We're bidding for the national post's framework tender: a low driverless carrier for their bonded warehouses. It drives under a steel pallet stand, lifts it, takes it to a picking station and turns it so that the right side faces the picker. Expect about 300 a year, mid-priced: not the cheapest bid, but cost counts. Because it's a tender, safety to ISO 3691-4 has to be documented, and their own fitters must be able to repair it with ordinary tools and spares that anyone can quote for.

The load is up to 1,000 kg with its stand, its centre of gravity up to 1.3 m above the floor and up to 100 mm off the middle. The stands exist already: flat underside 475 mm above the floor, give or take 5, with a code in the middle; the corner legs leave 980 mm clear across and 1,100 along. Carried on a level floor, the legs must clear it by 20 mm. We need 1 m/s loaded and 1.3 m/s empty, a lift within 5 seconds, a quarter turn of the stand within 5 seconds, and any number of turns the same way. It finds its way by codes on the floor, which is dry, dusty concrete, out of flat by up to 5 mm under the wheels. It runs an 8-hour shift on 48 V, which their chargers supply. Keep it under 350 kg for the workshop hoists. Staff must be able to push a dead one away, and somebody will sit on the end of it, so allow 80 kg there.

We have an ordinary machine-builder's shop with machining, welding, sheet work, assembly and paint. Around us are the usual suppliers of castings, forgings, plastics, rubber, gears, springs, printed parts, electronics and cable sets.

# The design

**What the stand and the load fix**

The lowest stand leaves 470 mm of height. I put the load face at 447 mm, so 23 mm stays free on entry. A 60 mm stroke brings it to 507, and the highest stand, at 480, then hangs 27 mm clear. Plate and tyres will take a few of those.

The body is 860 wide, with 60 mm to the legs on each side. Its corners sweep a radius of about 680 mm. The legs' inner corners stand at √(490² + 550²) = 737, so the carrier can turn under a lifted stand.

I reckon with 250 kg for the carrier, 1,250 kg in all. The hard case isn't the weight but a stop with a tall load 100 mm off the middle.

**Keeping the tyres pressed down**

Two drive wheels at mid-length let it turn on the spot, with casters at the corners. Six wheels on a rigid chassis would lose grip in the first dip. Sprung drive wheels don't work either. They need about 2 kN each when laden, and springs that give 4 kN would lift an empty carrier of 2.45 kN off its casters.

So each drive wheel shares a rocker with a front caster, and its grip grows with the load. The pivot stands 205 mm ahead of the axle and sets two things against each other:

- Further forward, the tyres lose grip. At 205, a laden stop at 0.9 m/s² asks 1,125 N of tyres that carry 5.0 kN, a friction of 0.23, or 0.26 with the load 100 mm back. If that load is also low, at 600 mm, it is 0.29, of which the casters' drag takes off about 0.03. At 300 even the tall load in the middle would ask about 0.46. I count on 0.35 on dusty concrete. A stop at 1.1 m/s² would ask 0.36 with the low load, nearly all the grip even with the casters' drag.
- Further back, the rear casters lift in a stop. With the load 100 mm forward, load and sprung chassis have their centre 77 mm ahead and 1,115 high. The casters lift at 9.81 × (205 − 77) / (1,115 − 100) = 1.24 m/s². At 150 it would be 0.71, too little.

A 5 mm step between wheel and caster tilts the rocker by 5/415, or 0.7°, and the chassis by up to 0.2° the other way. Rubber buffers stop it at 3°.

The rocker is 20 mm S355 plate, laser-cut, with both seats bored in one set-up. In the worst stop the caster carries about 3.7 kN at 210 mm from the pivot. That is 0.78 kN m on 13,000 mm³, or 60 MPa. The pin is 25 mm hardened shafting in dry flanged bushes, which need no grease.

**Driving and stopping**

Speeding up at 0.4 m/s² takes 500 N plus about 185 N of rolling drag: 34 N m at each 200 mm wheel. A 750 W servo of 2.39 N m on a 20:1 right-angle reducer gives about 43 N m. At 3,000 rpm the wheel could reach 1.57 m/s; I limit it to 1.5, and to 1.2 laden. The wheel bolts straight to the reducer's flange, whose bearings take 4.5 kN against about 3.6 kN at worst. Polyurethane tyres stay firm at this load.

**Lifting a ton in a low body**

A scissor lift is cheap, but with its arms at 10° it needs 10.4 / tan 10° = 59 kN of push. Hydraulics risk oil on a floor that the tyres must grip. One central screw would block the view to the stand's code.

Four 25 × 5 ball screws leave the middle open. Together they need 10.4 kN × 5 mm / 2π / 0.9 = 9.2 N m. One braked 750 W servo on a 12:1 reducer drives the first screw through mitre gears, and a 25 mm toothed belt links the others. If the belt breaks, the brake holds only the first screw, and the platform hangs from that corner. Whether that screw and the guide posts bear it has to be calculated before release; if not, the other three screws need brakes of their own. The lift runs at 20 mm/s. The worst screw sees about 9 kN in a stop with the load off both ways, against its 16.9 kN rating. Four 30 mm posts in dry bushes take the side loads, so the nuts don't.

**Turning the stand without a cable in the way**

If the stand simply turned with the carrier, its legs would sweep at least 1,470 mm at every aisle corner. A slewing ring under the plate avoids that. The stack's inertia is about 1,000 × (1.2² + 1.0²) / 12 = 203 kg m². Reaching 30°/s in a second takes 106 N m, about 150 with friction. A 400 W servo through 420:1 is rated at 420 N m on the ring.

Both code cameras stand on a fixed column in the hollow middle. No cable crosses the turning joint, so it turns endlessly without slip rings. A skirt round the gears and a ring round the cameras keep the gaps round them to 5 mm or less over the whole stroke. Between plate and deck 65 mm opens as the plate rises, and that crushing point is still unguarded and has to be assessed. Pressure-sensitive strips on the deck under the plate's rim must stop the descent and raise the plate again; they need more than the 5 mm left there, so the heights have to be worked out anew.

**Frame and skin at 300 a year**

The chassis is an 8 mm base plate with two 15 × 45 ribs on edge, laser-cut or sawn and welded. Only what must be true is machined after welding: the long ribs' holes, drilled from one jig, eight pads for the lift, milled to one plane, and the pivot lugs, reamed in line.

Pressed panels would never repay their tools. The ends are vacuum-formed ABS, both from one tool, and the sides are folded steel. Flat aluminium covers lie on a frame of 25 × 25 × 2 tube. An 80 kg person on one corner of the end bends the tube with 785 N × 230 mm = 180 N m, or 147 MPa against 235. Small fitted plastic parts are printed in nylon. Only the camera dome and the opening's ring get injection tools, and both are round and need no slides.

**Seeing people, and moving a dead carrier**

A safety laser scanner hangs behind the front bumper and looks out under it, guarded by a steel hoop 24 mm above the floor. Unless the lift is down, the carrier must brake at 0.9 m/s²; the model still sets 1.1 for that too. At 0.9, a stop from 1.2 m/s takes 1.2² / 1.8 + 0.12 × 1.2 = 0.94 m, inside a 1.2 m field. With the lift down it brakes at 1.1, and a stop from 1.5 m/s takes 1.5² / 2.2 + 0.12 × 1.5 = 1.20 m, inside a 1.6 m field. Pressure-sensitive bumpers and stop buttons sit at both ends. A key switch frees the wheel brakes for pushing, and a socket beside it takes an outside 24 V pack when the battery is flat.

**Power and cables**

The 48 V, 40 Ah pack holds 1.92 kWh, an average of 240 W over 8 hours. At 30 A it refills in under an hour and a half. The 48 V feed runs in a tray on the left and most signals on the right, while each drive motor's leads take the tray on their own side; slack bows reach the motors on the rockers and the platform. Motors, reducers, screws, bearings, belt, slewing ring, casters and most electrics are bought, many at standard flange sizes, so that spares can be tendered. The control board and the lamps' boards are our own.

**Building and repairing it**

Rockers with their wheels go into the welded chassis first, then trays and electrics, lift, platform, slewing ring, deck frame, plate, battery and skin. The cover screws lie outside the lifting plate, so both covers slide out from under it, and with the plate turned square the battery lifts straight out past it. Four hoist rings in place of plate screws lift the whole carrier.

**Check against the brief**

The strips on the deck, the all-round scanners and the softer braking with the lift up are not yet in the model below, and hold up its release.

- Payload of 1,000 kg, 100 mm off the middle: to be tested. By calculation the rear casters lift at 1.24 m/s² against a 0.9 stop, and a low load set back asks a friction of 0.29 where I count on 0.35. At the 1.1 still set it would ask 0.36, so the ramp has to be changed first.
- Stand: 23 mm free on entry, 60 mm at each side; met. Leg clearance: 27 mm before plate, mat and tyres give; to be tested under load.
- Speed: 1.2 m/s laden and 1.5 empty, where 1 and 1.3 are asked; met.
- Lift: a little over 3 s. Quarter turn: about 4 s, endless. Both met, with 5 s allowed for each.
- Floor 5 mm out of flat: to be tested. The rockers use 0.9° of their 3°, but the rear casters sit rigidly on the chassis, so a twisted floor can unload one of them and shift weight between the drive wheels. How far the frame gives over 5 mm has to be calculated; if too little, the rear casters need a rocking cross-beam.
- Mass: about 250 kg, an estimate, against 350; met.
- Codes: the lenses stand 81 mm above the floor and 80 to 90 below the stand's code, within the cameras' 70 to 130; met. Reading through dust is to be tested.
- 48 V: met, with charging contacts at the rear. 8-hour shift: to be tested on the real mix of trips.
- 80 kg on the end: the tubes hold; covers and joints are to be tested.
- Pushing by hand: provided for; the force through the reducers is to be tested.
- ISO 3691-4: missed, until the strips under the plate's rim and the scanners for turning near people are worked out. The rest is to be assessed and documented.
- Repair with ordinary tools: met for covers, battery and wheels. New bushes need a press, and a new lift belt means taking off plate, slewing ring and platform, unplugging the camera column's leads, and unbolting their cable rest, the limit switches and the lift drive. A draw bolt with washers comes with the first carrier at each warehouse to do the press's work, and has to be tried.
- Spares that anyone can quote for: met for the standard bought parts; the ball screws' ends and our own pieces are made to drawing. Those drawings, and the boards' production data and software, go to the buyer with the first carriers.
- Cost: not costed; parts and hours have to be priced at 300 a year before we bid.

Some weak spots stay open. Grip leaves nothing for a wet or oily floor, so the manual must keep the carrier to dry ones. The scanner doesn't watch the sides or the rear, so the carrier backs only to its charger, empty and slowly. Before it may turn itself or a stand near people, two scanners at opposite corners must take its place and watch all round; their room and the legs' shadows have to be worked out. When the stand turns relative to the carrier, a leg crosses the scanner's view, and the field for that move has to be worked out and tested. The base plate and side panels are too large to tumble, so their edges are broken by hand.

design.py (build123d, millimetres) builds the pieces and their assembly, and ends with product, the parts list, where each made piece names the folder of its shop programs. Its other words: bodies: what moves as one, the first standing still; joins: how the copies of a body hold; joints: a tree, each at 0 in the pose drawn; stops: copies that meet at the end of a range; couples: gears, screws, belts and cables; rolls: how it runs on the floor; cables: drawn only; order: each copy with the way it comes from, and how far; show: about six seconds of the product at work; along: threaded on before the wire is fixed; carries: the load of its use; yearly: how many are made in a year; spec: the ratings, loads, sizes and flows of such a product; drives: what moves each axis; tools: tool points with their payload. Part 1 of 5:

FILE: design.py
"""Shelf-lifting warehouse AGV for 1000 kg: two rockers with a drive wheel and a front caster each, two rear casters, a four-screw lift and a geared turntable.

X is forward, Y left, Z up, from the floor under the middle of the lifting plate.
"""

import math

from build123d import *


# ---- Body
LENGTH, WIDTH = 1180, 860
TOP, SKIRT = 430, 30  # top cover and lower rim above the floor
CORNER, CHAMFER, CREASE = 125, 25, 9  # radius in plan, upper and lower chamfer, their blend
SEAM, GAP = 375, 1  # between side panels and end shells
SHELL_T, PANEL_T, COVER_T, FASCIA_T = 3, 1.5, 2, 2
DRAFT = 3  # the shells' wings leave the forming tool
MOULD_DRAFT = math.tan(math.radians(0.6))  # of the opening's ring and the dome
DECK = TOP - COVER_T
NOTCH_L, NOTCH_TOP = 244, 58  # wheel notch in the side panels
COVER_SLOT, COVER_SLOT_AT = (34, 10), (415, 372)
EDGE_BREAK, SHORT_RIM = 0.3, 60  # on the cut edges of the large plates and panels, except round holes with a shorter rim
DECK_GAP = 5  # all round the lift's guard, under the lifting plate

# ---- Front
FASCIA_W, FASCIA_LOW, FASCIA_R = 600, 278, 25
TAPE = 0.05  # transfer tape behind the fascia
PANEL_Z = 338  # height of the controls
RECESS_Y, RECESS_L, RECESS_H, RECESS_DEEP, RECESS_DRAFT = -115, 316, 68, 25, 10
STOP_Y, BUTTON_Y, BUTTON_HOLE = -235, (-95, -35), 22.3  # IEC 60947-5-1 panel hole
STOP_DEEP, BUTTON_DEEP, SENSOR_PLUG = 47, 30, 8  # behind their panels
LENS_Y, LENS, LIGHT_SLOT, LENS_UP = (-194, 0, 194), (193, 27, 3), (170, 15), 19
LENS_NOTCH_W, LENS_NOTCH_Z = 582, 408.5
SENSOR_Z = 215
SONAR_Y, SONAR = (-175, 0, 175), (44, 19)
INFRARED_Y, INFRARED = (-278, 278), (11, 34)
HATCH_X, HATCH_Z, HATCH, HATCH_SLOT, HATCH_SLOT_UP = 417, 270, (58, 80), (28, 4), 28
BOX_DEEP, HATCH_RIM, MAGNET, MAGNETS = 24, 2, (6, 3), [(-20.5, 0), (20.5, 0)]  # service box behind the hatch
BUMPER_W, BUMPER_Z, BUMPER_H, RAIL_D, BUMPER_D, CAP_T = 476, 71, 26, 20, 38, 2
RAIL_FLOOR, LEAD_Y, LEAD_HOLE, LEAD_BORE, SHELL_PLAY = 5, -100, 14, 11, 0.15  # the safety edge's plug passes the bore
CHIN_TOP, CHIN_R = BUMPER_Z - BUMPER_H / 2, 6  # the front shell is cut away under its bumper

# ---- Safety scanner: it hangs head down behind the front bumper and looks out under it
LASER_W, LASER_H, LASER_HEAD, LASER_PLANE, LASER_CAP = 80, 95, 40, 25, (70, 12)  # the scan plane lies so far from the cap's end
LASER_SEAT, LASER_EYE, LASER_TILT = (520, 0, 100), (18, 0, -50), 1.5  # between its four screws, and from there to its mirror: the plane rises from 50 to 95 over the longest field
LASER_HOLES, LASER_BRACKET, LASER_BRACKET_T, LASER_FOOT_HOLE = (-15, 15), (36, 50, 70), 3, 24
HOOP_X, HOOP_BORE, HOOP_D, HOOP_T, HOOP_FOOT = 540, 76, 100, 12, (54, 152)  # a steel ring under the base takes the knocks for the scanner's cap

# ---- Rear
CHARGE, CHARGE_Z, ELBOW_D, ELBOW_AT = (120, 50), 180, 20, 20
REAR_SONAR_Y = SONAR_Y[::2]
RELEASE_Y, RELEASE_DEEP, RESCUE_Y, RESCUE_D, RESCUE_DEEP = 235, 48, 280, 12, 20  # key switch that frees the wheels' brakes, and socket for an outside 24 V pack
RESET_Y = -150  # a second reset button, outside the scanner's fields
BACKING_D, BACKING_T, PANEL_NUT_T = 70, 4, 5  # spreads a blow on a stop button
VENT, VENT_AT = (90, 8), [(y, z) for y in (-170, 170) for z in (270, 286, 302)]

# ---- Lifting plate
PLATE, PLATE_R, PLATE_T, PLATE_Z = 680, 90, 10, 435
MAT_T, MAT_INSET = 2, 8
PLATE_SINK, MAT_PLUG = 18.4, 26  # the plate's screws lie under plugs in the mat; four M8 hoist rings in their place lift the robot
OPENING, LINER_T, LINER_DEEP, LINER_PCD = 230, 3, 33, 250
LINER_FLOOR, LINER_GAP = 2.5, 4  # the ring's floor and skirt keep fingers and litter out of the lift over the whole stroke
LINER_FLANGE_T, LINER_ROOT = 2.2, 1.3  # the ring's flange, and the radius on both its sides, which a like chamfer in the plate clears
STROKE, OVERRUN = 60, 2  # the hard stops lie so far beyond both ends

# ---- Fasteners and grommets
PITCH = {3: 0.5, 4: 0.7, 5: 0.8, 6: 1, 8: 1.25, 10: 1.5, 12: 1.75, 16: 2}
TAP_DRILL = {3: 2.5, 4: 3.3, 5: 4.2, 6: 5, 8: 6.8, 10: 8.5, 12: 10.2, 16: 14}
CLEAR = {3: 3.4, 4: 4.5, 5: 5.5, 6: 6.6, 8: 9, 10: 11, 12: 13.5, 16: 17.5}
CAP_HEAD = {3: (5.5, 2.5), 4: (7, 3), 5: (8.5, 4), 6: (10, 5), 8: (13, 6), 10: (16, 8), 12: (18, 10), 16: (24, 14)}  # ISO 4762: head, key
BUTTON_HEAD = {3: (5.7, 2), 4: (7.6, 2.5), 5: (9.5, 3), 6: (10.5, 4), 8: (14, 5)}  # ISO 7380: head, key
DOWEL_D, DOWEL_L, LIFT_DOWEL_L = 6, 20, 28
DOWEL_SLOT_L, DOWEL_SLOT_DEEP, CUT_SLOT_PLAY = 8, 9, 0.2  # a pair's second dowel stands in a slot that points at the first, and only clocks the piece
PULL_DOWEL_D, PULL_THREAD_L = 6.012, 6  # 6 m6
PIN_D, PIN_L, PIN_WALL, PIN_IN = 5, 20, 1, 11  # ISO 8752 spring pin, 5.4 to 5.6 across before it is driven in
RIVET_NUT_D = 4  # thread
RIVET_NUT_BODY = 5.9  # body diameter
RIVET_NUT_HEAD = 9  # head diameter
RIVET_NUT_HT = 1  # head thickness
RIVET_NUT_L = 11  # whole length before setting
RIVET_NUT_TL = 4.5  # threaded length, at the far end
RIVET_NUT_NECK = 4.7  # bore of the thin-walled neck
RIVET_NUT_HOLE = 6
RUBBER_GROMMET_HOLE = 12  # hole in the panel
RUBBER_GROMMET_T = 3  # panel thickness
RUBBER_GROMMET_BORE = 8  # bore, for the cable
RUBBER_GROMMET_OD = 16  # flange diameter
RUBBER_GROMMET_F = 2  # flange thickness, each side
RUBBER_GROMMET_H = 7  # height over all
RUBBER_GROMMET_SKIN = 0  # skin that closes the bore at the outer face, 0 if open

# ---- Chassis
BASE, BASE_Z, BASE_T = (1120, 800, 110), 36, 8
BASE_TOP = BASE_Z + BASE_T
PAN_T, PAN_EYE, PAN_INSET = 1.5, 160, 10  # belly pan
RIB_Y, RIB_T, RIB_H = 170, 15, 45
LIFT_PAD = (40, 20, 5)  # eight pads on the ribs, milled to one plane after welding
RIB_TOP, RIB_OUT = BASE_TOP + RIB_H, RIB_Y + RIB_T / 2
RIB_TABS, RIB_TAB_W, RIB_TAB_TOP = (345, 502), 20, 140  # they carry the front tray over the rockers
OUTRIGGER_X, OUTRIGGER, PANEL_SCREW_X, PIN_SLOT = 330, (15, 220, 25), 215, (12, 6)
CASTER_X, CASTER_Y, CASTER_H, CASTER_D, CASTER_TRAIL, CASTER_PITCH, CASTER_ROOM = 450, 280, 105, 75, 35, 80, 170
SEAT_SPAN, SEAT_OUT, SEAT_TOP = 192, 60, CASTER_H + BASE_T
TUBE, TUBE_T, TUBE_R = 25, 2, 3  # deck frame
SIDE_RAIL_Y, SIDE_RAIL_L, CROSS_RAIL_X, CROSS_RAIL_L, STRINGER_Y, LEG_X = 380, 880, 315, 780, 320, 385
END_RAIL_X, END_RAIL_L = 532, 2 * STRINGER_Y + TUBE
FRAME_TOP = DECK - RIVET_NUT_HT
RAIL_TOP = FRAME_TOP - TUBE
LEG_L, STRINGER_L, DECK_ARM_L = RAIL_TOP - TUBE - BASE_TOP - BASE_T, 2 * CROSS_RAIL_X - TUBE, END_RAIL_X - CROSS_RAIL_X - TUBE
BRACKET_REACH, WING_BRACKET_X = WIDTH / 2 - PANEL_T - SIDE_RAIL_Y, 418

# ---- Drive wheels
WHEEL_D, WHEEL_W, TYRE_T, WHEEL_Y = 200, 44, 15, 380
AXLE_Z, HUB_R = WHEEL_D / 2, WHEEL_D / 2 - TYRE_T

# ---- Rockers and wheel reducers
# The pivots share the load between drive wheels and front casters, and are the front tipping line: further ahead the tyres lose grip, further back the rear casters lift in a stop.
PIVOT_X, PIVOT_D, SWING = 205, 25, 3
ROCKER_Y, ROCKER_T, ROCKER_R, ROCKER_HOLE = 345, 20, 68, (360, 8)
CASTER_PAD, CASTER_PAD_T = 2 * (ROCKER_Y - CASTER_Y) - ROCKER_T, 12
PIVOT_HUB_D, PIVOT_HUB_L, PIVOT_PLAY, LUG_W, LUG_T, LUG_R, GUSSET_LOW, GUSSET_T = 44, 76, 0.5, 42, 12, 29, 20, 15
BUSH_D, BUSH_L, BUSH_FLANGE, BUSH_FLANGE_T = 28, 21.5, 35, 1.5  # ISO 3547 flanged bush
PIVOT_L = PIVOT_HUB_L + 2 * (BUSH_FLANGE_T + PIVOT_PLAY + LUG_T)
GUSSET_X = [PIVOT_X + s * (LUG_W + GUSSET_T) / 2 for s in (1, -1)]
CROSS_RIB_X = [*GUSSET_X, (SEAT_SPAN - BASE_T) / 2 - CASTER_X]
BUFFER, HEEL_X, HEEL_R = (30, 24, 6), 85, 20
HEEL_DROP = (AXLE_Z - BASE_TOP - BUFFER[2] - HEEL_R - HEEL_X * math.sin(math.radians(SWING))) / math.cos(math.radians(SWING))
REDUCER_Y, REDUCER_PILOT_L = ROCKER_Y - ROCKER_T / 2, 14
REDUCER_PILOT, REDUCER_PCD, OUTPUT_D, OUTPUT_PCD, OUTPUT_OUT = 90, 110, 63, 50, 30  # output flange as ISO 9409-1-50, with an eighth thread in place of the pin
BEVEL_IN, ADAPTER_OUT, TAIL_ANGLE = 95, 90, 22.5

# ---- Servo motors: flange, spigot, bolt circle, screw, shaft, key, and where stator, brake and encoder end
SERVO_750 = dict(flange=80, spigot=70, pcd=90, screw=5, shaft=19, key=6, stator=95, brake=135, encoder=165)
SERVO_400 = dict(flange=60, spigot=50, pcd=70, screw=4, shaft=14, key=5, stator=80, brake=112, encoder=138)
MOTOR_FLANGE_T, SOCKET_H = 10, 12

# ---- Planetary reducers: body, length, pilot, bolt circle, shaft, its DIN 6885 key (width, height, sunk), and the keyway's reach from the axis
SHAFT_D, KEY_W, KEY_L, KEY_SUNK, KEYWAY_TO = 20, 6, 56, 3.5, 12.8  # DIN 6885 A 6 x 6
PLANET_80 = dict(d=80, length=105, pilot=60, pcd=70, shaft=SHAFT_D, key=(KEY_W, KEY_W, KEY_SUNK), keyway=KEYWAY_TO)
PLANET_100 = dict(d=100, length=120, pilot=70, pcd=85, shaft=24, key=(8, 7, 4), keyway=15.3)
PLANET_COLLAR, PLANET_SHAFT, PLANET_KEY_L = 20, 49, 25

# ---- Lift
LIFT_BASE, LIFT_T = (580, 380, 20), 15
SHIM_T = 0.5  # picked from 0.3 to 0.8 in steps of 0.05: they set the mitre gears' mesh, level the four nuts and bring the bearings' outer rings up against their caps
LIFT_Z = RIB_TOP + LIFT_PAD[2]
LIFT_TOP = LIFT_Z + LIFT_T
SCREW_X, SCREW_Y, SCREW_D, LEAD = 140, 95, 25, 5
NUT_D, NUT_L, NUT_FLANGE, NUT_FLANGE_T, NUT_FLATS, NUT_PCD = 40, 41, 62, 10, 48, 51  # DIN 69051 nut 25 x 5
BEARING_D, BEARING_W = 47, 14  # 7204 B
BEARING_SHIM_D = BEARING_D - 1  # it clears the radius in the seat's corner
HOUSING_D, HOUSING_FLANGE, HOUSING_T, HOUSING_PCD, HOUSING_MOUTH, BEARING_CAP_T = 58, 98, 10, 84, 40, 6
BELT_PITCH, BELT_W, BELT_TEETH, BELT_BACK, BELT_LAND, BELT_TOOTH = 5, 25, 240, 1.17, 0.57, 1.9  # HTD 1200-5M-25: slack, it passes over the nut sleeves
PULLEY_TEETH, PULLEY_HUB, PULLEY_L, IDLER_D, IDLER_FOOT_T, IDLER_L = 32, 12, 42, 40, 10, 46
PULLEY_R, PULLEY_Z = PULLEY_TEETH * BELT_PITCH / math.tau, LIFT_TOP + HOUSING_T
BELT_Z, MITRE_Z = PULLEY_Z + (PULLEY_HUB + PULLEY_L) / 2, PULLEY_Z + PULLEY_L + SHIM_T
MITRE_MODULE, MITRE_TEETH, MITRE_FACE, MITRE_L, MITRE_APEX = 2.5, 24, 12, 30, 50
SHOULDER_Z, LIFT_MOTOR_Z, LIFT_MOTOR_X = MITRE_Z + MITRE_L, MITRE_Z + MITRE_APEX, SCREW_X + MITRE_APEX + SHIM_T + PLANET_COLLAR
MOTOR_BRACKET_T, MOTOR_BRACKET_W, MOTOR_FOOT_T = 10, 80, 9  # the foot is faced after bending
CASE_R, CASE_WALL, CASE_LOW, CASE_EAR_T, CASE_BOSS_L = 36, 2.5, 1.5 - MITRE_APEX, 6, 11  # grease case round the mitre gears, from their apex
CASE_L, FELT, FELT_Z = LIFT_MOTOR_X - MOTOR_BRACKET_T - SCREW_X, (54, 44, 4), CASE_LOW + CASE_WALL
LOCK_NUT_T, SPACER_L = 8, MITRE_L + SHIM_T
STACK_L = SPACER_L + PULLEY_L + 2 * BEARING_W
SLEEVE_L, SLEEVE_D, SLEEVE_BORE, SLEEVE_SPIGOT, SLEEVE_PCD = 106, 72, 36, 46, 60
SLEEVE_FLOAT = 0.6  # each nut finds its own place under the guided platform before its screws are tightened
GUIDE_X, GUIDE_Y, GUIDE_D, GUIDE_SEAT, GUIDE_PLAY = 205, 165, 30, 50, 0.08
GUIDE_SLEEVE_D, GUIDE_SLEEVE_L, GUIDE_SLEEVE_BORE, GUIDE_FLANGE, GUIDE_FLANGE_T, GUIDE_PCD = 48, 70, 40, 72, 8, 60
GUIDE_BUSH_D, GUIDE_BUSH_L = 34, 30  # ISO 3547 wrapped bush
PEDESTAL_D, PEDESTAL_BORE, PEDESTAL_SEAT, STOP_WASHER_T, WASHER_T = 56, 18, 4, 6, 3
FIT = 0.04  # play of a pilot in its bore

# ---- Turntable
MODULE, RING_TEETH, PINION_TEETH, PINION_W, BACKLASH = 3, 132, 22, 30, 0.1
RING_BORE, RING_RACE, RING_H, RING_STEP, INNER_PCD, OUTER_PCD, RING_SINK = 270, 324, 40, 5, 294, 360, 9
RING_DOWEL_ANGLE, RING_DOWEL_IN = 67.5, 12
PINION_X = -MODULE * (RING_TEETH + PINION_TEETH) / 2
PLATFORM_NOSE, PLATFORM_TAIL, PLATFORM_SIDE = 250, 284, 205
GUARD_H, GUARD_T, GUARD_CORNER, GUARD_TOP = 70, 1.5, 20, PLATE_Z - 3  # a skirt round platform and gears, which stays in the deck's opening over the whole stroke
GUARD_X, GUARD_L, GUARD_W = (PLATFORM_NOSE - PLATFORM_TAIL) / 2, PLATFORM_NOSE + PLATFORM_TAIL + 2 * GUARD_T, 2 * (PLATFORM_SIDE + GUARD_T)
GUARD_SIDE_HOLE, GUARD_END_HOLE = 187, 18
PLATFORM_TOP = PLATE_Z - RING_H - RING_STEP
PLATFORM_Z = PLATFORM_TOP - LIFT_T
NUT_Z = PLATFORM_Z - SHIM_T - SLEEVE_L
THREAD_L = NUT_Z + NUT_L + STROKE + OVERRUN + 8 - SHOULDER_Z
PEDESTAL_Z, GUIDE_BUSH_Z = LIFT_TOP - PEDESTAL_SEAT, PLATFORM_TOP - GUIDE_SLEEVE_L
PEDESTAL_L, GUIDE_Z = GUIDE_BUSH_Z - OVERRUN - PEDESTAL_Z, GUIDE_BUSH_Z - OVERRUN - GUIDE_SEAT
GUIDE_L = GUIDE_BUSH_Z + GUIDE_BUSH_L + STROKE + OVERRUN - GUIDE_Z

# ---- Sensors and electrics
PROX_L, PROX_GAP, ZERO_AT, LIMIT_X = 65, 1.5, (228, 110), 190  # each switch's two nuts set its gap
LIMIT_Z = [NUT_Z - NUT_FLANGE_T - 6, NUT_Z + STROKE]  # the steel that comes first: a screw's head going down, the nut's flange going up
LIMIT_SLOT = (20, 12.5)
REST_AT, REST_W, REST_TOP, REST_T = (174, -14), 56, 200, 3  # carries the cameras' cables over the belt
CAMERA_PLATE_D, CAMERA_PLATE_T, CAMERA_TOP_Z, CAMERA_HOLE, CAMERA_L, CAMERA_LENS, PILLAR_D = 150, 3, 412, 110, 45, 31, 12
CAMERA_DROP, DROP_THREAD_L, CAMERA_SHELF, CAMERA_EYE = 50, 12, 84, 46
CAMERA_SHELF_Z = CAMERA_TOP_Z - CAMERA_DROP - CAMERA_PLATE_T
PILLAR_L = CAMERA_SHELF_Z - LIFT_TOP - CAMERA_PLATE_T
DOME_WALL, DOME_H, DOME_T, DOME_EYE, DOME_CROWN, WINDOW_D = 14, 27, 2, 76, 88, 82  # its window passes a view of 70 degrees
DOME_SHOULDER = 4  # outside radius between wall and roof
TRAY_T, TRAY_OUT, TRAY_TOP = 5, 560, 250
FRONT_TRAY_IN, FRONT_TRAY_W, FRONT_TRAY_Z = 330, 660, RIB_TAB_TOP + TRAY_T
REAR_TRAY_IN, REAR_TRAY_W, REAR_TRAY_Z = 322, 680, SEAT_TOP + TRAY_T
STOP_TAB_W, STOP_TAB_TOP, STOP_TAB_HOLE = 80, 375, 48  # it stands 1 behind the front stop button's backing and takes the blow
DUCT_Y, DUCT_W, DUCT_H, DUCT_L, DUCT_Z = 320, 64, 32, 490, 290
POST_X, POST_D, POST_L = 88, 20, DUCT_Z - BASE_TOP
BATTERY, BATTERY_X, STRAP_W, STRAP_T, STRAP_PLAY = (170, 420, 230), -430, 40, 4, 1.5
HANDLE_X, HANDLE, CLEAT, CLEAT_PLAY, CLEAT_SCREW_Y = 55, (130, 42, 12), (15, 260, 20), 1, 110
PAD, PAD_Y, PAD_SQUEEZE = (36, 40, 6), 180, 2
EAR, EAR_T = 14, 3  # screw ears of the bought electrical units
DRIVER, DRIVER_AT = (140, 36, 95), [(420, y) for y in (295, -308, 250, 205)]  # left, right, lift, turn
COMPUTER, COMPUTER_AT = (140, 50, 95), (425, -202)
SAFETY, SAFETY_AT = (170, 48, 90), (432, -258)
RADIO, RADIO_AT = (100, 28, 70), (535, 80)  # on a shelf over the tray's upright, with only the plastic front before it
BUS, BUS_AT = (110, 26, 40), (532, 235)
SENSOR_HUB, HUB_AT = (108, 26, 25), (528, -9)
CONTACTOR, CONTACTOR_AT = (72, 50, 70), (-440, 285)
PRECHARGE, PRECHARGE_AT = (60, 30, 40), (-525, 265)
FUSE, FUSE_AT = (44, 36, 40), (-350, 272)
CONVERTER, CONVERTER_AT = (120, 50, 60), (-420, -283)
SPEAKER_AT, SPEAKER_W, SPEAKER_CUT, SPEAKER_PITCH, SPEAKER_TAG = (410, 80), 66, 61, 53, (35, 0, 8)
SHELF_Z, SHELF_T, SHELF_SCREW_Z = 265, 3, 238
BOARD, BOARD_AT, BOARD_T, STANDOFF_H = (120, 200), (425, -68), 1.6, 8
LIGHT_BOARD, LIGHT_PLUGS, RING_BOARD, RING_PLUG = (180, 22), [(-70, 0), (70, 0)], (84, 52), (34, 0)
BOARD_PLUGS = [["supply", "battery", "rescue", "right range", "left range", "right driver", "zero", "lower ring", "upper ring"],
               ["computer", "safety", "main switch", "start", "lights", "range", "drivers", "speaker"]]
SAFETY_PLUGS = [["rear stop", "rear bumper", "contactor", "precharge", "release", "rear reset", "right speed", "right", "fields", "scanner"],
                ["lower limit", "upper limit", "left speed", "turn", "lift", "left", "board", "reset", "front stop", "front bumper"]]
PLUG_AT = {name: (x, -76.5 + 17 * k) for x, row in zip((-50, 50), BOARD_PLUGS) for k, name in enumerate(row)}

LOW, HIGH = (Align.CENTER, Align.CENTER, Align.MIN), (Align.CENTER, Align.CENTER, Align.MAX)
CUT = Mode.SUBTRACT
SIDES = (1, -1)
FLIP = Rot(180, 0, 0)


def polar(r, degrees):
    return r * math.cos(math.radians(degrees)), r * math.sin(math.radians(degrees))


def circle_of(pcd, count, start=0):
    return [polar(pcd / 2, start + 360 * k / count) for k in range(count)]


def corners(x, y):
    return [(x, y), (-x, y), (-x, -y), (x, -y)]


def around(centres, pattern):
    return [(x + u, y + v) for x, y in centres for u, v in pattern]


def frame(origin, z, x):
    return Location(Plane(origin, x_dir=x, z_dir=z))


def ears(size, turn=0):
    return circle_of(size[0] + EAR, 2, turn)


def on_wing(x, side, z, inset=0):
    """A place on an end shell's wing, with its X pointing out of the wall."""
    y = WIDTH / 2 - (x - SEAM) * math.tan(math.radians(DRAFT))
    return Pos(x, side * y, z) * Rot(0, 0, side * (90 - DRAFT)) * Pos(-inset, 0, 0)


# ---- Hole patterns that two pieces share
CASTERS, SCREWS, GUIDES, LEGS = corners(CASTER_X, CASTER_Y), corners(SCREW_X, SCREW_Y), corners(GUIDE_X, GUIDE_Y), corners(LEG_X, SIDE_RAIL_Y)
POSTS = corners(POST_X, DUCT_Y)
CASTER_HOLES = corners(CASTER_PITCH / 2, CASTER_PITCH / 2)
SEAT_HOLES, STRAP_HOLE = [(-62, 38), (62, 38)], BATTERY[1] / 2 + 24
SEAT_STRAP_HOLES = [(s * (BATTERY_X + CASTER_X), STRAP_HOLE - CASTER_Y) for s in SIDES]
TRAY_RELIEFS = around([(CASTER_X, s * CASTER_Y) for s in SIDES], CASTER_HOLES)  # over the tips of the casters' screws
REAR_TRAY_HOLES = [(CASTER_X + u, s * (CASTER_Y + v)) for s in SIDES for u, v in SEAT_HOLES]
FRONT_TRAY_HOLES = [(x, s * RIB_Y) for s in SIDES for x in RIB_TABS]
CLEATS = [(BATTERY_X + s * ((BATTERY[0] + CLEAT[0]) / 2 + CLEAT_PLAY), 0) for s in SIDES]
CLEAT_HOLES = [(0, s * CLEAT_SCREW_Y) for s in SIDES]
FOOT_HOLES = [(-30, 0), (30, 0)]
LEG_HOLES = around(LEGS, FOOT_HOLES)
PAN_HOLES = corners(120, 190) + corners(PIVOT_X + 60, 320) + corners(520, 200)
END_RAIL_HOLE, DECK_ARM_HOLE = 200, 380  # clear of the lifting plate: the covers slide out from under it
COVER_HOLES = corners(END_RAIL_X, END_RAIL_HOLE) + corners(DECK_ARM_HOLE, STRINGER_Y)
LIFT_HOLES, LIFT_DOWEL_X = corners(255, RIB_Y) + corners(130, RIB_Y), 70
LIFT_DOWELS = [(LIFT_DOWEL_X, s * RIB_Y) for s in SIDES]
REDUCER_HOLES, ROCKER_HOLES, WHEEL_HOLES = circle_of(REDUCER_PCD, 8), circle_of(REDUCER_PCD, 8, TAIL_ANGLE), circle_of(OUTPUT_PCD, 8)
REST_HOLES = [(17, -16), (17, 16)]
HOUSING_HOLES, SLEEVE_HOLES, GUIDE_HOLES = (circle_of(d, 4, 45) for d in (HOUSING_PCD, SLEEVE_PCD, GUIDE_PCD))
LIFT_REDUCER_HOLES, TURN_REDUCER_HOLES = (circle_of(gear["pcd"], 4, 45) for gear in (PLANET_80, PLANET_100))
CASE_HOLES, CASE_EARS = [(0, CASE_R + 7), (0, CASE_LOW - 7)], [(s * (CASE_R + 5.5), -6) for s in SIDES]
NUT_HOLES = [polar(NUT_PCD / 2, a) for a in (0, 45, 135, 180, 225, 315)]
IDLER_HOLES = [(-24, -26), (-24, 26)]  # inside the belt, where a straight driver reaches through the slewing ring
LIMIT_FOOT_HOLES = [(56, 0), (76, 0)]
MOTOR_FOOT_HOLES, MOTOR_FOOT_DOWELS = ([(x, s * 52) for x in row for s in SIDES] for row in ((39, 69), (54,)))
INNER_HOLES, INNER_DOWELS = circle_of(INNER_PCD, 8), circle_of(INNER_PCD, 2, RING_DOWEL_ANGLE)
OUTER_HOLES, OUTER_DOWELS = circle_of(OUTER_PCD, 8), circle_of(OUTER_PCD, 2, RING_DOWEL_ANGLE)
LINER_HOLES = circle_of(LINER_PCD, 4, 45)
DOME_HOLES, PILLARS, CAMERA_HOLES, RING_HOLES = circle_of(132, 4), circle_of(96, 4, 45), corners(15, 15), circle_of(68, 3, 60)
COLUMN_HOLES, COLUMN_DOWELS = corners(30, 85), [(0, -85), (0, 85)]  # outside the dome, where a straight driver reaches
BOARD_HOLES = corners(BOARD[0] / 2 - 6, BOARD[1] / 2 - 6) + [(s * 38, 0) for s in SIDES]
SPEAKER_HOLES, SHELF_HOLES = corners(SPEAKER_PITCH / 2, SPEAKER_PITCH / 2), (-18, 18)
HOOP_HOLES = [(LASER_SEAT[0] + x, s * (LASER_W / 2 + LASER_FOOT_HOLE)) for s in SIDES for x in LASER_HOLES]
SONAR_EAR, INFRARED_EAR, CHARGE_EAR = 34, 20, 70
SENSOR_HOLES = [y + s * SONAR_EAR for y in SONAR_Y for s in SIDES] + [y + s * INFRARED_EAR for y in INFRARED_Y for s in SIDES]
REAR_SENSOR_HOLES = [y + s * SONAR_EAR for y in REAR_SONAR_Y for s in SIDES]
FRONT_UNIT_HOLES = around(DRIVER_AT, ears(DRIVER)) + around([COMPUTER_AT], ears(COMPUTER)) + around([SAFETY_AT], ears(SAFETY)) + around([BUS_AT], ears(BUS, 90)) + around([HUB_AT], ears(SENSOR_HUB, 90))
REAR_UNIT_HOLES = around([CONTACTOR_AT], ears(CONTACTOR)) + around([PRECHARGE_AT], ears(PRECHARGE, 90)) + around([FUSE_AT], ears(FUSE, 90)) + around([CONVERTER_AT], ears(CONVERTER))

FRONT, REAR = Pos(LENGTH / 2, 0, 0), Rot(0, 0, 180) * Pos(LENGTH / 2, 0, 0)
SLOPE = Pos(0, 0, TOP - CHAMFER) * frame((0, 0, 0), (1, 0, 1), (0, 1, 0)) * Pos(0, LENS_UP, 0)  # middle of the light bar, on the shell
HATCH_PLACE = on_wing(HATCH_X, -1, HATCH_Z) * Location(Plane.YZ)
LASER_PLUGS = [frame((LASER_EYE[0] - LASER_W / 2 - SOCKET_H, y, 0), (-1, 0, 0), (0, 0, 1)) for y in (-22, 0, 22)]  # supply and switching outputs; field selection; Ethernet
LASER_SIDES = [frame((0, s * LASER_W / 2, 0), (0, s, 0), (1, 0, 0)) for s in SIDES]
LASER_THREADS = [(x, 0) for x in LASER_HOLES]
GUARDS = [Pos(GUARD_X, 0, LIFT_T / 2) * Rot(0, 0, turn) * Rot(90, 0, 0) for turn in (0, 180)]  # the guard's halves on the platform
GUARD_HOLES = [place for s in SIDES for place in (Pos(s * GUARD_SIDE_HOLE, 0, -GUARD_W / 2) * FLIP, Pos(s * GUARD_L / 2, 0, -GUARD_END_HOLE) * Rot(0, s * 90, 0))]
WING_HOLE = (on_wing(WING_BRACKET_X, 1, 0, SHELL_T + BRACKET_REACH)).position

# ---- Folded sheets: one face's line (x, z) with the metal on its left, thickness, inside radius
SIDE_PANEL_FOLD = ([(-CHAMFER, SKIRT), (0, SKIRT + CHAMFER), (0, TOP - CHAMFER), (COVER_T - CHAMFER, DECK), (-37, DECK)], PANEL_T, 2)
BRACKET_FOLD = ([(-BRACKET_REACH - 9.5, 0), (0, 0), (0, 30)], 2, 2)
SEAT_FOLD = ([(SEAT_SPAN / 2, BASE_TOP - SEAT_TOP), (SEAT_SPAN / 2, 0), (-SEAT_SPAN / 2, 0), (-SEAT_SPAN / 2, BASE_TOP - SEAT_TOP)], BASE_T, 12)
MOTOR_BRACKET_FOLD = ([(-MOTOR_BRACKET_T, LIFT_MOTOR_Z - LIFT_TOP + 52), (-MOTOR_BRACKET_T, MOTOR_FOOT_T - MOTOR_BRACKET_T), (79, MOTOR_FOOT_T - MOTOR_BRACKET_T)], MOTOR_BRACKET_T, 14)
LIMIT_BRACKET_FOLD = ([(0, LIMIT_Z[1] - LIFT_TOP + 20), (0, 0), (86, 0)], BASE_T, 12)
GUARD_HALF = [(GUARD_L / 2 - GUARD_CORNER, -GUARD_W / 2), (GUARD_L / 2, GUARD_CORNER - GUARD_W / 2), (GUARD_L / 2, -GAP / 2)]
GUARD_FOLD = ([(-x, z) for x, z in GUARD_HALF[::-1]] + GUARD_HALF, GUARD_T, 2)
REST_FOLD = ([(-70, REST_TOP - REST_T - LIFT_TOP), (0, REST_TOP - REST_T - LIFT_TOP), (0, 0), (26, 0)], REST_T, 3)
LASER_FOLD = ([(0, LASER_BRACKET[2]), (0, 0), (LASER_BRACKET[0], 0)], LASER_BRACKET_T, 3)
SHELF_FOLD = ([(0, SHELF_SCREW_Z - SHELF_Z - 12), (0, 0), (-32, 0)], SHELF_T, 3)
FRONT_TRAY_FOLD = ([(FRONT_TRAY_IN - TRAY_OUT, 0), (0, 0), (0, TRAY_TOP - RIB_TAB_TOP)], TRAY_T, 7)
REAR_TRAY_FOLD = ([(REAR_TRAY_IN - TRAY_OUT, 0), (0, 0), (0, TRAY_TOP - SEAT_TOP)], TRAY_T, 7)
DUCT_FOLD = ([(-DUCT_W / 2, DUCT_H), (-DUCT_W / 2, 0), (DUCT_W / 2, 0), (DUCT_W / 2, DUCT_H)], PANEL_T, 2)
STRAP_HALF = [(BATTERY[1] / 2 + STRAP_PLAY, BATTERY[2] - PAD_SQUEEZE), (BATTERY[1] / 2 + STRAP_PLAY, 0), (STRAP_HOLE + 12, 0)]
STRAP_FOLD = ([(-x, z) for x, z in STRAP_HALF[::-1]] + STRAP_HALF, STRAP_T, 5)

# ---- Turned pieces: corners (radius, z, chamfer) from the lower face up the outside and down the bore
HUB_SEAT = REDUCER_Y + OUTPUT_OUT - WHEEL_Y
HUB_WEB = 10
HUB_TURN = [(HUB_R - 8, -WHEEL_W / 2, 1), (HUB_R, -WHEEL_W / 2, 0), (HUB_R, WHEEL_W / 2, 0), (HUB_R - 8, WHEEL_W / 2, 1), (HUB_R - 8, HUB_SEAT + HUB_WEB, 2), (16, HUB_SEAT + HUB_WEB, 0.5),
            (16, HUB_SEAT, 0), (OUTPUT_D / 2, HUB_SEAT, 0), (OUTPUT_D / 2, HUB_SEAT - 3, 0.5), (HUB_R - 8, HUB_SEAT - 3, 2)]
PIVOT_HUB_TURN = [(BUSH_D / 2, 0, 0.5), ((PIVOT_HUB_D - FIT) / 2, 0, 1), ((PIVOT_HUB_D - FIT) / 2, PIVOT_HUB_L, 1), (BUSH_D / 2, PIVOT_HUB_L, 0.5)]
HOUSING_FLOOR = HOUSING_T - 2 * BEARING_W - SHIM_T
HOUSING_TURN = [(HOUSING_MOUTH / 2, HOUSING_FLOOR - 6, 0), ((HOUSING_D - FIT) / 2, HOUSING_FLOOR - 6, 1), ((HOUSING_D - FIT) / 2, 0, 0), (HOUSING_FLANGE / 2, 0, 0.5), (HOUSING_FLANGE / 2, HOUSING_T, 0.5),
                (BEARING_D / 2, HOUSING_T, 0.5), (BEARING_D / 2, HOUSING_FLOOR, 0), (HOUSING_MOUTH / 2, HOUSING_FLOOR, 0)]
SLEEVE_TURN = [(NUT_D / 2, 0, 0.5), (NUT_FLANGE / 2, 0, 0.5), (NUT_FLANGE / 2, SLEEVE_L - 29, 0), (SLEEVE_D / 2, SLEEVE_L - 24, 0), (SLEEVE_D / 2, SLEEVE_L, 0.5), ((SLEEVE_SPIGOT - SLEEVE_FLOAT) / 2, SLEEVE_L, 0),
               ((SLEEVE_SPIGOT - SLEEVE_FLOAT) / 2, SLEEVE_L + 5, 1), (SLEEVE_BORE / 2, SLEEVE_L + 5, 0), (SLEEVE_BORE / 2, NUT_L + 2, 0), (NUT_D / 2, NUT_L + 2, 0)]
GUIDE_SLEEVE_TURN = [(GUIDE_BUSH_D / 2, -GUIDE_SLEEVE_L, 0.5), ((GUIDE_SLEEVE_D - FIT) / 2, -GUIDE_SLEEVE_L, 1), ((GUIDE_SLEEVE_D - FIT) / 2, 0, 0), (GUIDE_FLANGE / 2, 0, 0.5), (GUIDE_FLANGE / 2, GUIDE_FLANGE_T, 0.5),
                     (GUIDE_SLEEVE_BORE / 2, GUIDE_FLANGE_T, 0.5), (GUIDE_SLEEVE_BORE / 2, GUIDE_BUSH_L - GUIDE_SLEEVE_L, 0), (GUIDE_BUSH_D / 2, GUIDE_BUSH_L - GUIDE_SLEEVE_L, 0)]
PEDESTAL_TURN = [(PEDESTAL_BORE / 2, 0, 0), ((PEDESTAL_D - FIT) / 2, 0, 0.5), ((PEDESTAL_D - FIT) / 2, PEDESTAL_L, 0.5), (GUIDE_D / 2, PEDESTAL_L, 0.5), (GUIDE_D / 2, PEDESTAL_L - GUIDE_SEAT, 0),
                 (PEDESTAL_BORE / 2, PEDESTAL_L - GUIDE_SEAT, 0)]
SPACER_TURN = [(SHAFT_D / 2, 0, 0), (16, 0, 0.5), (16, SPACER_L, 0.5), (SHAFT_D / 2, SPACER_L, 0.5)]


# ======== Features and sketches that several pieces use


def holes(points, d):
    """Round holes in the sketch that is open."""
    with Locations(*points):
        Circle(d / 2, mode=CUT)


def bores(points, d, z, depth):
    """Holes down from the height z in the part that is open."""
    with Locations(*[(x, y, z) for x, y in points]):
        Cylinder(d / 2, depth, align=HIGH, mode=CUT)


def tapped(points, d, z, depth):
    """Blind threads, drilled three pitches deeper."""
    bores(points, d, z, depth)
    bores(points, TAP_DRILL[d], z, depth + 3 * PITCH[d])


def reamed(points, z):
    """Blind holes for half a dowel."""
    bores(points, DOWEL_D, z, DOWEL_L / 2 + 1.5)
    bores(points, DOWEL_D - 0.2, z, DOWEL_L / 2 + 2)


def dowel_slot(pair, play=FIT, mode=CUT):
    """The slot for the second dowel of a pair, in the sketch that is open."""
    (x0, y0), (x, y) = pair
    with Locations((x, y)):
        SlotOverall(DOWEL_SLOT_L, DOWEL_D + play, rotation=math.degrees(math.atan2(y - y0, x - x0)), mode=mode)


def break_edges(part):
    """Chamfers outline and windows on both faces of the flat part that is open."""
    faces = part.faces().filter_by(Plane.XY).sort_by(Axis.Z)
    chamfer([edge for face in (faces[0], faces[-1]) for rim in face.wires() if rim.length > SHORT_RIM for edge in rim.edges()], EDGE_BREAK)


def pin_holes(points, z):
    """Blind holes for spring pins, with the drill's point."""
    bores(points, PIN_D, z, PIN_IN + 1)
    with Locations(*[(x, y, z - PIN_IN - 1) for x, y in points]):
        Cone(0, PIN_D / 2, 0.3 * PIN_D, align=HIGH, mode=CUT)


def nearest(sketch, point):
    return sketch.vertices().sort_by_distance((*point, 0))[0]


def folded(line, t, r):
    """The section of a folded sheet, on the XZ plane."""
    points = [Vector(p) for p in line]
    ways = [(b - a).normalized() for a, b in zip(points, points[1:])]
    lefts = [Vector(-w.Y, w.X) for w in ways]
    backs = [p + (a + b) * (t / (1 + a.dot(b))) for p, a, b in zip(points, lefts[:1] + lefts, lefts + lefts[-1:])]
    with BuildSketch(Plane.XZ) as section:
        Polygon(*points, *backs[::-1], align=None)
        for face, back, a, b in zip(points[1:], backs[1:], ways, ways[1:]):
            outside, inside = (face, back) if a.cross(b).Z > 0 else (back, face)
            fillet(nearest(section, (inside.X, inside.Y)), r)
            fillet(nearest(section, (outside.X, outside.Y)), r + t)
    return section.sketch


def contour(turn):
    """A turned piece's corners, with the chamfers worked in."""
    points = []
    for before, (r, z, c), after in zip(turn[-1:] + turn, turn, turn[1:] + turn[:1]):
        for to in (before, after) if c else ():
            share = c / math.dist((r, z), to[:2])
            points.append((r + (to[0] - r) * share, z + (to[1] - z) * share))
        if not c:
            points.append((r, z))
    return points


def turned(turn):
    with BuildSketch(Plane.XZ) as section:
        Polygon(*contour(turn), align=None)
    return section.sketch


def flank(module, teeth, backlash):
    """Radius and half the tooth's angle, at three places up an involute flank of 20 degrees."""
    pitch_r, pressure = module * teeth / 2, math.radians(20)
    base_r = pitch_r * math.cos(pressure)
    half = (math.pi * module / 2 - backlash) / (2 * pitch_r) + math.tan(pressure) - pressure
    radii = (max(base_r, pitch_r - 1.25 * module), pitch_r, pitch_r + module)
    return [(r, math.degrees(half - math.tan(math.acos(base_r / r)) + math.acos(base_r / r))) for r in radii]


def spur_outline(teeth):
    side, root_r, step = flank(MODULE, teeth, BACKLASH), MODULE * (teeth / 2 - 1.25), 360 / teeth
    (foot_r, foot), (tip_r, tip) = side[0], side[-1]
    with BuildSketch() as outline:
        with BuildLine():
            edges = []
            for at in (step * k for k in range(teeth)):
                for s in SIDES:
                    edges.append(Edge.make_three_point_arc(*[polar(r, at + s * a) for r, a in side]))
                    if foot_r > root_r:
                        edges.append(Edge.make_line(polar(root_r, at + s * foot), polar(foot_r, at + s * foot)))
                edges.append(Edge.make_three_point_arc(*[polar(tip_r, at + a) for a in (-tip, 0, tip)]))
                edges.append(Edge.make_three_point_arc(*[polar(root_r, at + a) for a in (foot, step / 2, step - foot)]))
            add(edges)
        make_face()
    return outline.sketch


def keyed_bore(d=SHAFT_D, to=KEYWAY_TO, key=KEY_W):
    with BuildSketch() as bore:
        Circle(d / 2)
        Rectangle(to, key + FIT, align=(Align.MIN, Align.CENTER))
    return bore.sketch


def tube_section(plane):
    with BuildSketch(plane) as section:
        RectangleRounded(TUBE, TUBE, TUBE_R)
        RectangleRounded(TUBE - 2 * TUBE_T, TUBE - 2 * TUBE_T, TUBE_R - TUBE_T, mode=CUT)
    return section.sketch


def washer(d, bore, t):
    with BuildPart() as part:
        with BuildSketch():
            Circle(d / 2)
            Circle(bore / 2, mode=CUT)
        extrude(amount=t)
    return part.part


def tapped_bar(d, length, lower, upper, depth, edge=1):
    with BuildPart() as part:
        Cylinder(d / 2, length, align=LOW)
        if edge:
            chamfer(part.edges().filter_by(GeomType.CIRCLE), edge)
        with Locations(FLIP):
            tapped([(0, 0)], lower, 0, depth)
        tapped([(0, 0)], upper, length, depth)
    return part.part


# ======== Skin


def end_plan(inset, past=0):
    """The body's end seen from above, from the end face at x = 0 back to the seam and so far past it."""
    draft, r, back = math.radians(DRAFT), CORNER - inset, SEAM - LENGTH / 2 - past
    flat = WIDTH / 2 - CORNER / math.cos(draft) - (LENGTH / 2 - CORNER - SEAM) * math.tan(draft)
    x, y = r * math.sin(draft) - CORNER, flat + r * math.cos(draft)
    wide = y + (x - back) * math.tan(draft)
    with BuildSketch() as plan:
        with BuildLine():
            Polyline((x, y), (back, wide), (back, -wide), (x, -y))
            RadiusArc((x, -y), (-inset, -flat), -r)
            Line((-inset, -flat), (-inset, flat))
            RadiusArc((-inset, flat), (x, y), -r)
        make_face()
    return plan.sketch


def end_body(inset, over=6):
    """The solid end of the body, whose chamfers run on by 'over' above and below the trim lines."""
    with BuildPart() as part:
        extrude(Pos(0, 0, SKIRT - over) * end_plan(inset, 15), amount=TOP - SKIRT + 2 * over, dir=(0, 0, 1))
        levels = part.edges().filter_by(Plane.XY).filter_by(lambda e: e.center().X > SEAM - LENGTH / 2).group_by(Axis.Z)
        chamfer(levels[0] + levels[-1], CHAMFER + over + inset * math.tan(math.pi / 8))
        levels = part.edges().filter_by(Plane.XY).filter_by(lambda e: e.center().X > SEAM - LENGTH / 2).group_by(Axis.Z)
        fillet(levels[1] + levels[-2], CREASE - inset)
    return part.part


def end_shell():
    with BuildPart() as part:
        add(end_body(0))
        add(end_body(SHELL_T), mode=CUT)
        with Locations((SEAM + GAP / 2 - LENGTH / 2, 0, SKIRT)):
            Box(LENGTH, 2 * WIDTH, DECK - SHELL_PLAY - SKIRT, align=(Align.MIN, Align.CENTER, Align.MIN), mode=Mode.INTERSECT)
        with Locations(Plane.YZ):  # the bumper's two screws and its lead
            bores([(s * RIB_Y, BUMPER_Z) for s in SIDES], 8, 0, SHELL_T)
            bores([(LEAD_Y, BUMPER_Z)], LEAD_HOLE + 3, 0, SHELL_T)
    return part.part


def make_front_shell():
    with BuildPart() as part:
        add(end_shell())
        with BuildSketch(Plane.YZ):
            with Locations(*[(y, SENSOR_Z) for y in SONAR_Y]):
                SlotOverall(*SONAR)
            with Locations(*[(y, SENSOR_Z) for y in INFRARED_Y]):
                RectangleRounded(*INFRARED, 3.5)
            with Locations((RECESS_Y, PANEL_Z)):  # behind the fascia
                SlotOverall(RECESS_L + 10, RECESS_H + 10)
        extrude(amount=-SHELL_T, mode=CUT)
        with BuildSketch(Plane.YZ):
            RectangleRounded(BUMPER_W, 2 * CHIN_TOP, CHIN_R)
        extrude(amount=-2 * CHAMFER, mode=CUT)
        with BuildSketch(Plane(SLOPE)):  # behind the lenses
            with Locations(*[(y, 0) for y in LENS_Y]):
                RectangleRounded(*LIGHT_SLOT, 3.5)
        extrude(amount=2 * SHELL_T, both=True, mode=CUT)
        with BuildSketch(Plane(FRONT.inverse() * HATCH_PLACE)):
            RectangleRounded(*HATCH, 4)
        extrude(amount=2 * SHELL_T, both=True, mode=CUT)
    return part.part

def make_rear_shell():
    with BuildPart() as part:
        add(end_shell())
        with BuildSketch(Plane.YZ):
            with Locations(*[(y, PANEL_Z) for y in (STOP_Y, RESET_Y, RELEASE_Y)]):
                Circle(BUTTON_HOLE / 2)
            with Locations((RESCUE_Y, PANEL_Z)):
                Circle(RESCUE_D / 2 + 0.15)
            with Locations(*[(y, SENSOR_Z) for y in REAR_SONAR_Y]):
                SlotOverall(*SONAR)
            with Locations((0, CHARGE_Z)):
                RectangleRounded(CHARGE[0] + 4, CHARGE[1] + 4, 8)
            with Locations(*VENT_AT):
                SlotOverall(*VENT)
        extrude(amount=-SHELL_T, mode=CUT)
    return part.part


def fascia_body(skin):
    """All that lies behind the fascia's back (skin = 0) or its face (skin = FASCIA_T), with a margin for trimming."""
    crease, deep, slant = TOP - CHAMFER + skin * math.tan(math.pi / 8), RECESS_DEEP + 7, math.radians(RECESS_DRAFT)
    wider = 2 * (FASCIA_T - skin) * (1 / math.cos(slant) - math.tan(slant))
    with BuildPart() as part:
        with BuildSketch(Plane.XZ) as section:
            Polygon((-deep, FASCIA_LOW - 20), (skin, FASCIA_LOW - 12), (skin, crease), (-deep, crease + deep + skin), align=None)
            fillet(nearest(section, (skin, crease)), CREASE - FASCIA_T + skin)
        extrude(amount=FASCIA_W / 2 + 20, both=True)
        with BuildSketch(Plane.YZ.offset(skin)):
            with Locations((RECESS_Y, PANEL_Z)):
                SlotOverall(RECESS_L + wider, RECESS_H + wider)
        extrude(amount=-RECESS_DEEP, taper=RECESS_DRAFT, mode=CUT)
        for level, radius in ((0, 5 - skin), (-1, 2 + skin)):
            rims = part.edges().filter_by(Plane.YZ).filter_by(lambda e: abs(e.center().Z - PANEL_Z) < RECESS_H * 0.6 and abs(e.center().Y) < FASCIA_W / 2)
            fillet(rims.group_by(Axis.X)[level], radius)
    return part.part


def fascia_outline():
    with BuildSketch(Plane.YZ) as outline:
        with Locations((0, FASCIA_LOW)):
            Rectangle(FASCIA_W, TOP - GAP / 2 - FASCIA_LOW, align=(Align.CENTER, Align.MIN))
        fillet(outline.vertices().group_by(Axis.Y)[0], FASCIA_R)
    return outline.sketch


def make_fascia():
    with BuildPart() as part:
        add(fascia_body(FASCIA_T))
        add(fascia_body(0), mode=CUT)
        extrude(fascia_outline(), amount=2 * RECESS_DEEP, both=True, mode=Mode.INTERSECT)
        with BuildSketch(Plane.YZ):
            with Locations(*[(y, PANEL_Z) for y in (STOP_Y, *BUTTON_Y)]):
                Circle(BUTTON_HOLE / 2)
            with Locations((0, TOP)):
                RectangleRounded(LENS_NOTCH_W, 2 * (TOP - LENS_NOTCH_Z), 3)
        extrude(amount=2 * RECESS_DEEP, both=True, mode=CUT)
    return part.part


def make_lens():
    with BuildPart() as part:
        with BuildSketch():
            RectangleRounded(*LENS)
        extrude(amount=FASCIA_T)
    return part.part


def bent_side_panel():
    with BuildPart() as part:
        extrude(folded(*SIDE_PANEL_FOLD), amount=SEAM - GAP / 2, both=True)
        with BuildSketch(Plane.YZ):
            Rectangle(NOTCH_L, 2 * NOTCH_TOP)
        extrude(amount=2 * CHAMFER, both=True, mode=CUT)
    return part.part


def make_side_panel():
    with BuildPart() as part:
        add(bent_side_panel())
        cut_faces = part.faces().filter_by(GeomType.PLANE).filter_by(lambda f: f.area < PANEL_T * f.outer_wire().length / 2)
        chamfer(cut_faces.edges().filter_by(lambda e: abs(e.length - PANEL_T) > 0.01), EDGE_BREAK)
    return part.part


def deck_opening():
    with BuildSketch() as opening:
        Rectangle(GUARD_L, GUARD_W)
        chamfer(opening.vertices(), GUARD_CORNER)
        offset(amount=DECK_GAP)
    return opening.sketch


def top_cover(guard_x, slotted):
    with BuildPart() as part:
        with BuildSketch():
            end = Pos(LENGTH / 2, 0) * end_plan(CHAMFER)
            add(end)
            with Locations((SEAM, 0)):
                Rectangle(SEAM - GAP / 2, end.edges().sort_by(Axis.X)[0].length, align=(Align.MAX, Align.CENTER))
            add(Pos(guard_x, 0) * deck_opening(), mode=CUT)
            holes(COVER_HOLES, CLEAR[5])
            if slotted:
                with Locations(COVER_SLOT_AT):
                    SlotOverall(*COVER_SLOT, rotation=90, mode=CUT)
        extrude(amount=COVER_T)
        break_edges(part)
    return part.part


def make_front_cover():
    return top_cover(GUARD_X, slotted=True)


def make_rear_cover():
    return top_cover(-GUARD_X, slotted=False)


def make_hatch():
    with BuildPart() as part:
        with BuildSketch():
            RectangleRounded(HATCH[0] - 2 * GAP, HATCH[1] - 2 * GAP, 3)
            with Locations((0, HATCH_SLOT_UP)):
                SlotOverall(*HATCH_SLOT, mode=CUT)
        extrude(amount=-SHELL_T)
        with BuildSketch(Plane.XY.offset(-SHELL_T)):  # a rim that centres it in the box, and seats for two magnets
            RectangleRounded(HATCH[0] - 6.6, HATCH[1] - 6.6, 3)
            RectangleRounded(HATCH[0] - 10, HATCH[1] - 10, 1.3, mode=CUT)
            with Locations(*MAGNETS):
                Circle(4.8)
        extrude(amount=-HATCH_RIM)
        bores(MAGNETS, MAGNET[0] + 0.2, MAGNET[1] - SHELL_T - HATCH_RIM, MAGNET[1])
    return part.part


def make_service_box():
    with BuildPart() as part:
        with BuildSketch(Plane.XY.offset(-SHELL_T)):
            RectangleRounded(HATCH[0] + 18, HATCH[1] + 18, 8)
        extrude(amount=-2)
        with BuildSketch(Plane.XY.offset(-SHELL_T)):
            RectangleRounded(HATCH[0] - 2, HATCH[1] - 2, 5)
        extrude(amount=SHELL_T - BOX_DEEP - 2)
        with BuildSketch():
            RectangleRounded(HATCH[0] - 6, HATCH[1] - 6, 3)
        extrude(amount=-BOX_DEEP, mode=CUT)
        with BuildSketch(Plane.XY.offset(-SHELL_T - HATCH_RIM)):  # seats for two magnets
            with Locations(*MAGNETS):
                RectangleRounded(13, 10, 1)
        extrude(amount=-5)
        bores(MAGNETS, MAGNET[0] + 0.2, -SHELL_T - HATCH_RIM, MAGNET[1])
        Hole(BUTTON_HOLE / 2)
    return part.part


def make_stop_backing():
    return washer(BACKING_D, BUTTON_HOLE, BACKING_T)


def make_cover_bracket():
    with BuildPart() as part:
        extrude(folded(*BRACKET_FOLD), amount=20, both=True)
        with Locations((-BRACKET_REACH, 0)):
            Hole(CLEAR[5] / 2)  # wide, to even out the seams
    return part.part


def make_pin_bracket():
    with BuildPart() as part:
        extrude(folded(*BRACKET_FOLD), amount=20, both=True)
        with BuildSketch():  # the slot takes up what the welded pitch is off
            with Locations((-BRACKET_REACH, 0)):
                SlotOverall(*PIN_SLOT, rotation=90)
        extrude(amount=BRACKET_FOLD[1], mode=CUT)
    return part.part


def rail_outline():
    half = [(0, BUMPER_H / 2), (RAIL_D, BUMPER_H / 2), (RAIL_D, 6), (RAIL_D - 3, 6), (RAIL_D - 3, 9), (RAIL_FLOOR, 9)]
    return [(x, -y) for x, y in half] + half[::-1]


def make_bumper_rail():
    with BuildPart() as part:
        with BuildSketch():
            Polygon(*rail_outline(), align=None)
        extrude(amount=BUMPER_W / 2, both=True)
        with Locations(Plane.YZ):
            bores([(0, s * RIB_Y) for s in SIDES], CLEAR[6], RAIL_D, RAIL_D)
            bores([(0, -LEAD_Y)], LEAD_HOLE, RAIL_FLOOR, RAIL_FLOOR)
    return part.part


def bumper_nose():
    with BuildSketch() as nose:
        with Locations((RAIL_D, 0)):
            Rectangle(BUMPER_D - RAIL_D, BUMPER_H - 1, align=(Align.MIN, Align.CENTER))
        fillet(nose.vertices().group_by(Axis.X)[-1], 12)
    return nose.sketch


def make_bumper_cap():
    with BuildPart() as part:
        with BuildSketch():
            add(bumper_nose())
            Rectangle(RAIL_D, BUMPER_H - 1, align=(Align.MIN, Align.CENTER))
        extrude(amount=CAP_T)
    return part.part


def make_lifting_plate():
    with BuildPart() as part:
        with BuildSketch():
            RectangleRounded(PLATE, PLATE, PLATE_R)
            holes(OUTER_DOWELS[:1], DOWEL_D)
            dowel_slot(OUTER_DOWELS)
            holes(LINER_HOLES, 4)
            holes([ZERO_AT], 10)  # for the flush steel screw that marks zero
        extrude(amount=PLATE_T)
        break_edges(part)
        with Locations(FLIP):
            CounterSinkHole(OPENING / 2 + LINER_T, OPENING / 2 + LINER_T + LINER_ROOT, counter_sink_angle=90)
        with Locations(*[(x, y, PLATE_T) for x, y in OUTER_HOLES]):  # for ISO 10642 M8
            CounterSinkHole(CLEAR[8] / 2, PLATE_SINK / 2, counter_sink_angle=90)
    return part.part


def make_plate_mat():
    with BuildPart() as part:
        with BuildSketch():
            RectangleRounded(PLATE - 2 * MAT_INSET, PLATE - 2 * MAT_INSET, PLATE_R - MAT_INSET)
            Circle(OPENING / 2 + LINER_T, mode=CUT)
            holes(OUTER_HOLES, MAT_PLUG)
        extrude(amount=MAT_T)
    return part.part


def make_mat_plug():
    with BuildPart() as part:
        Cylinder(MAT_PLUG / 2 - 0.2, MAT_T, align=LOW)
    return part.part
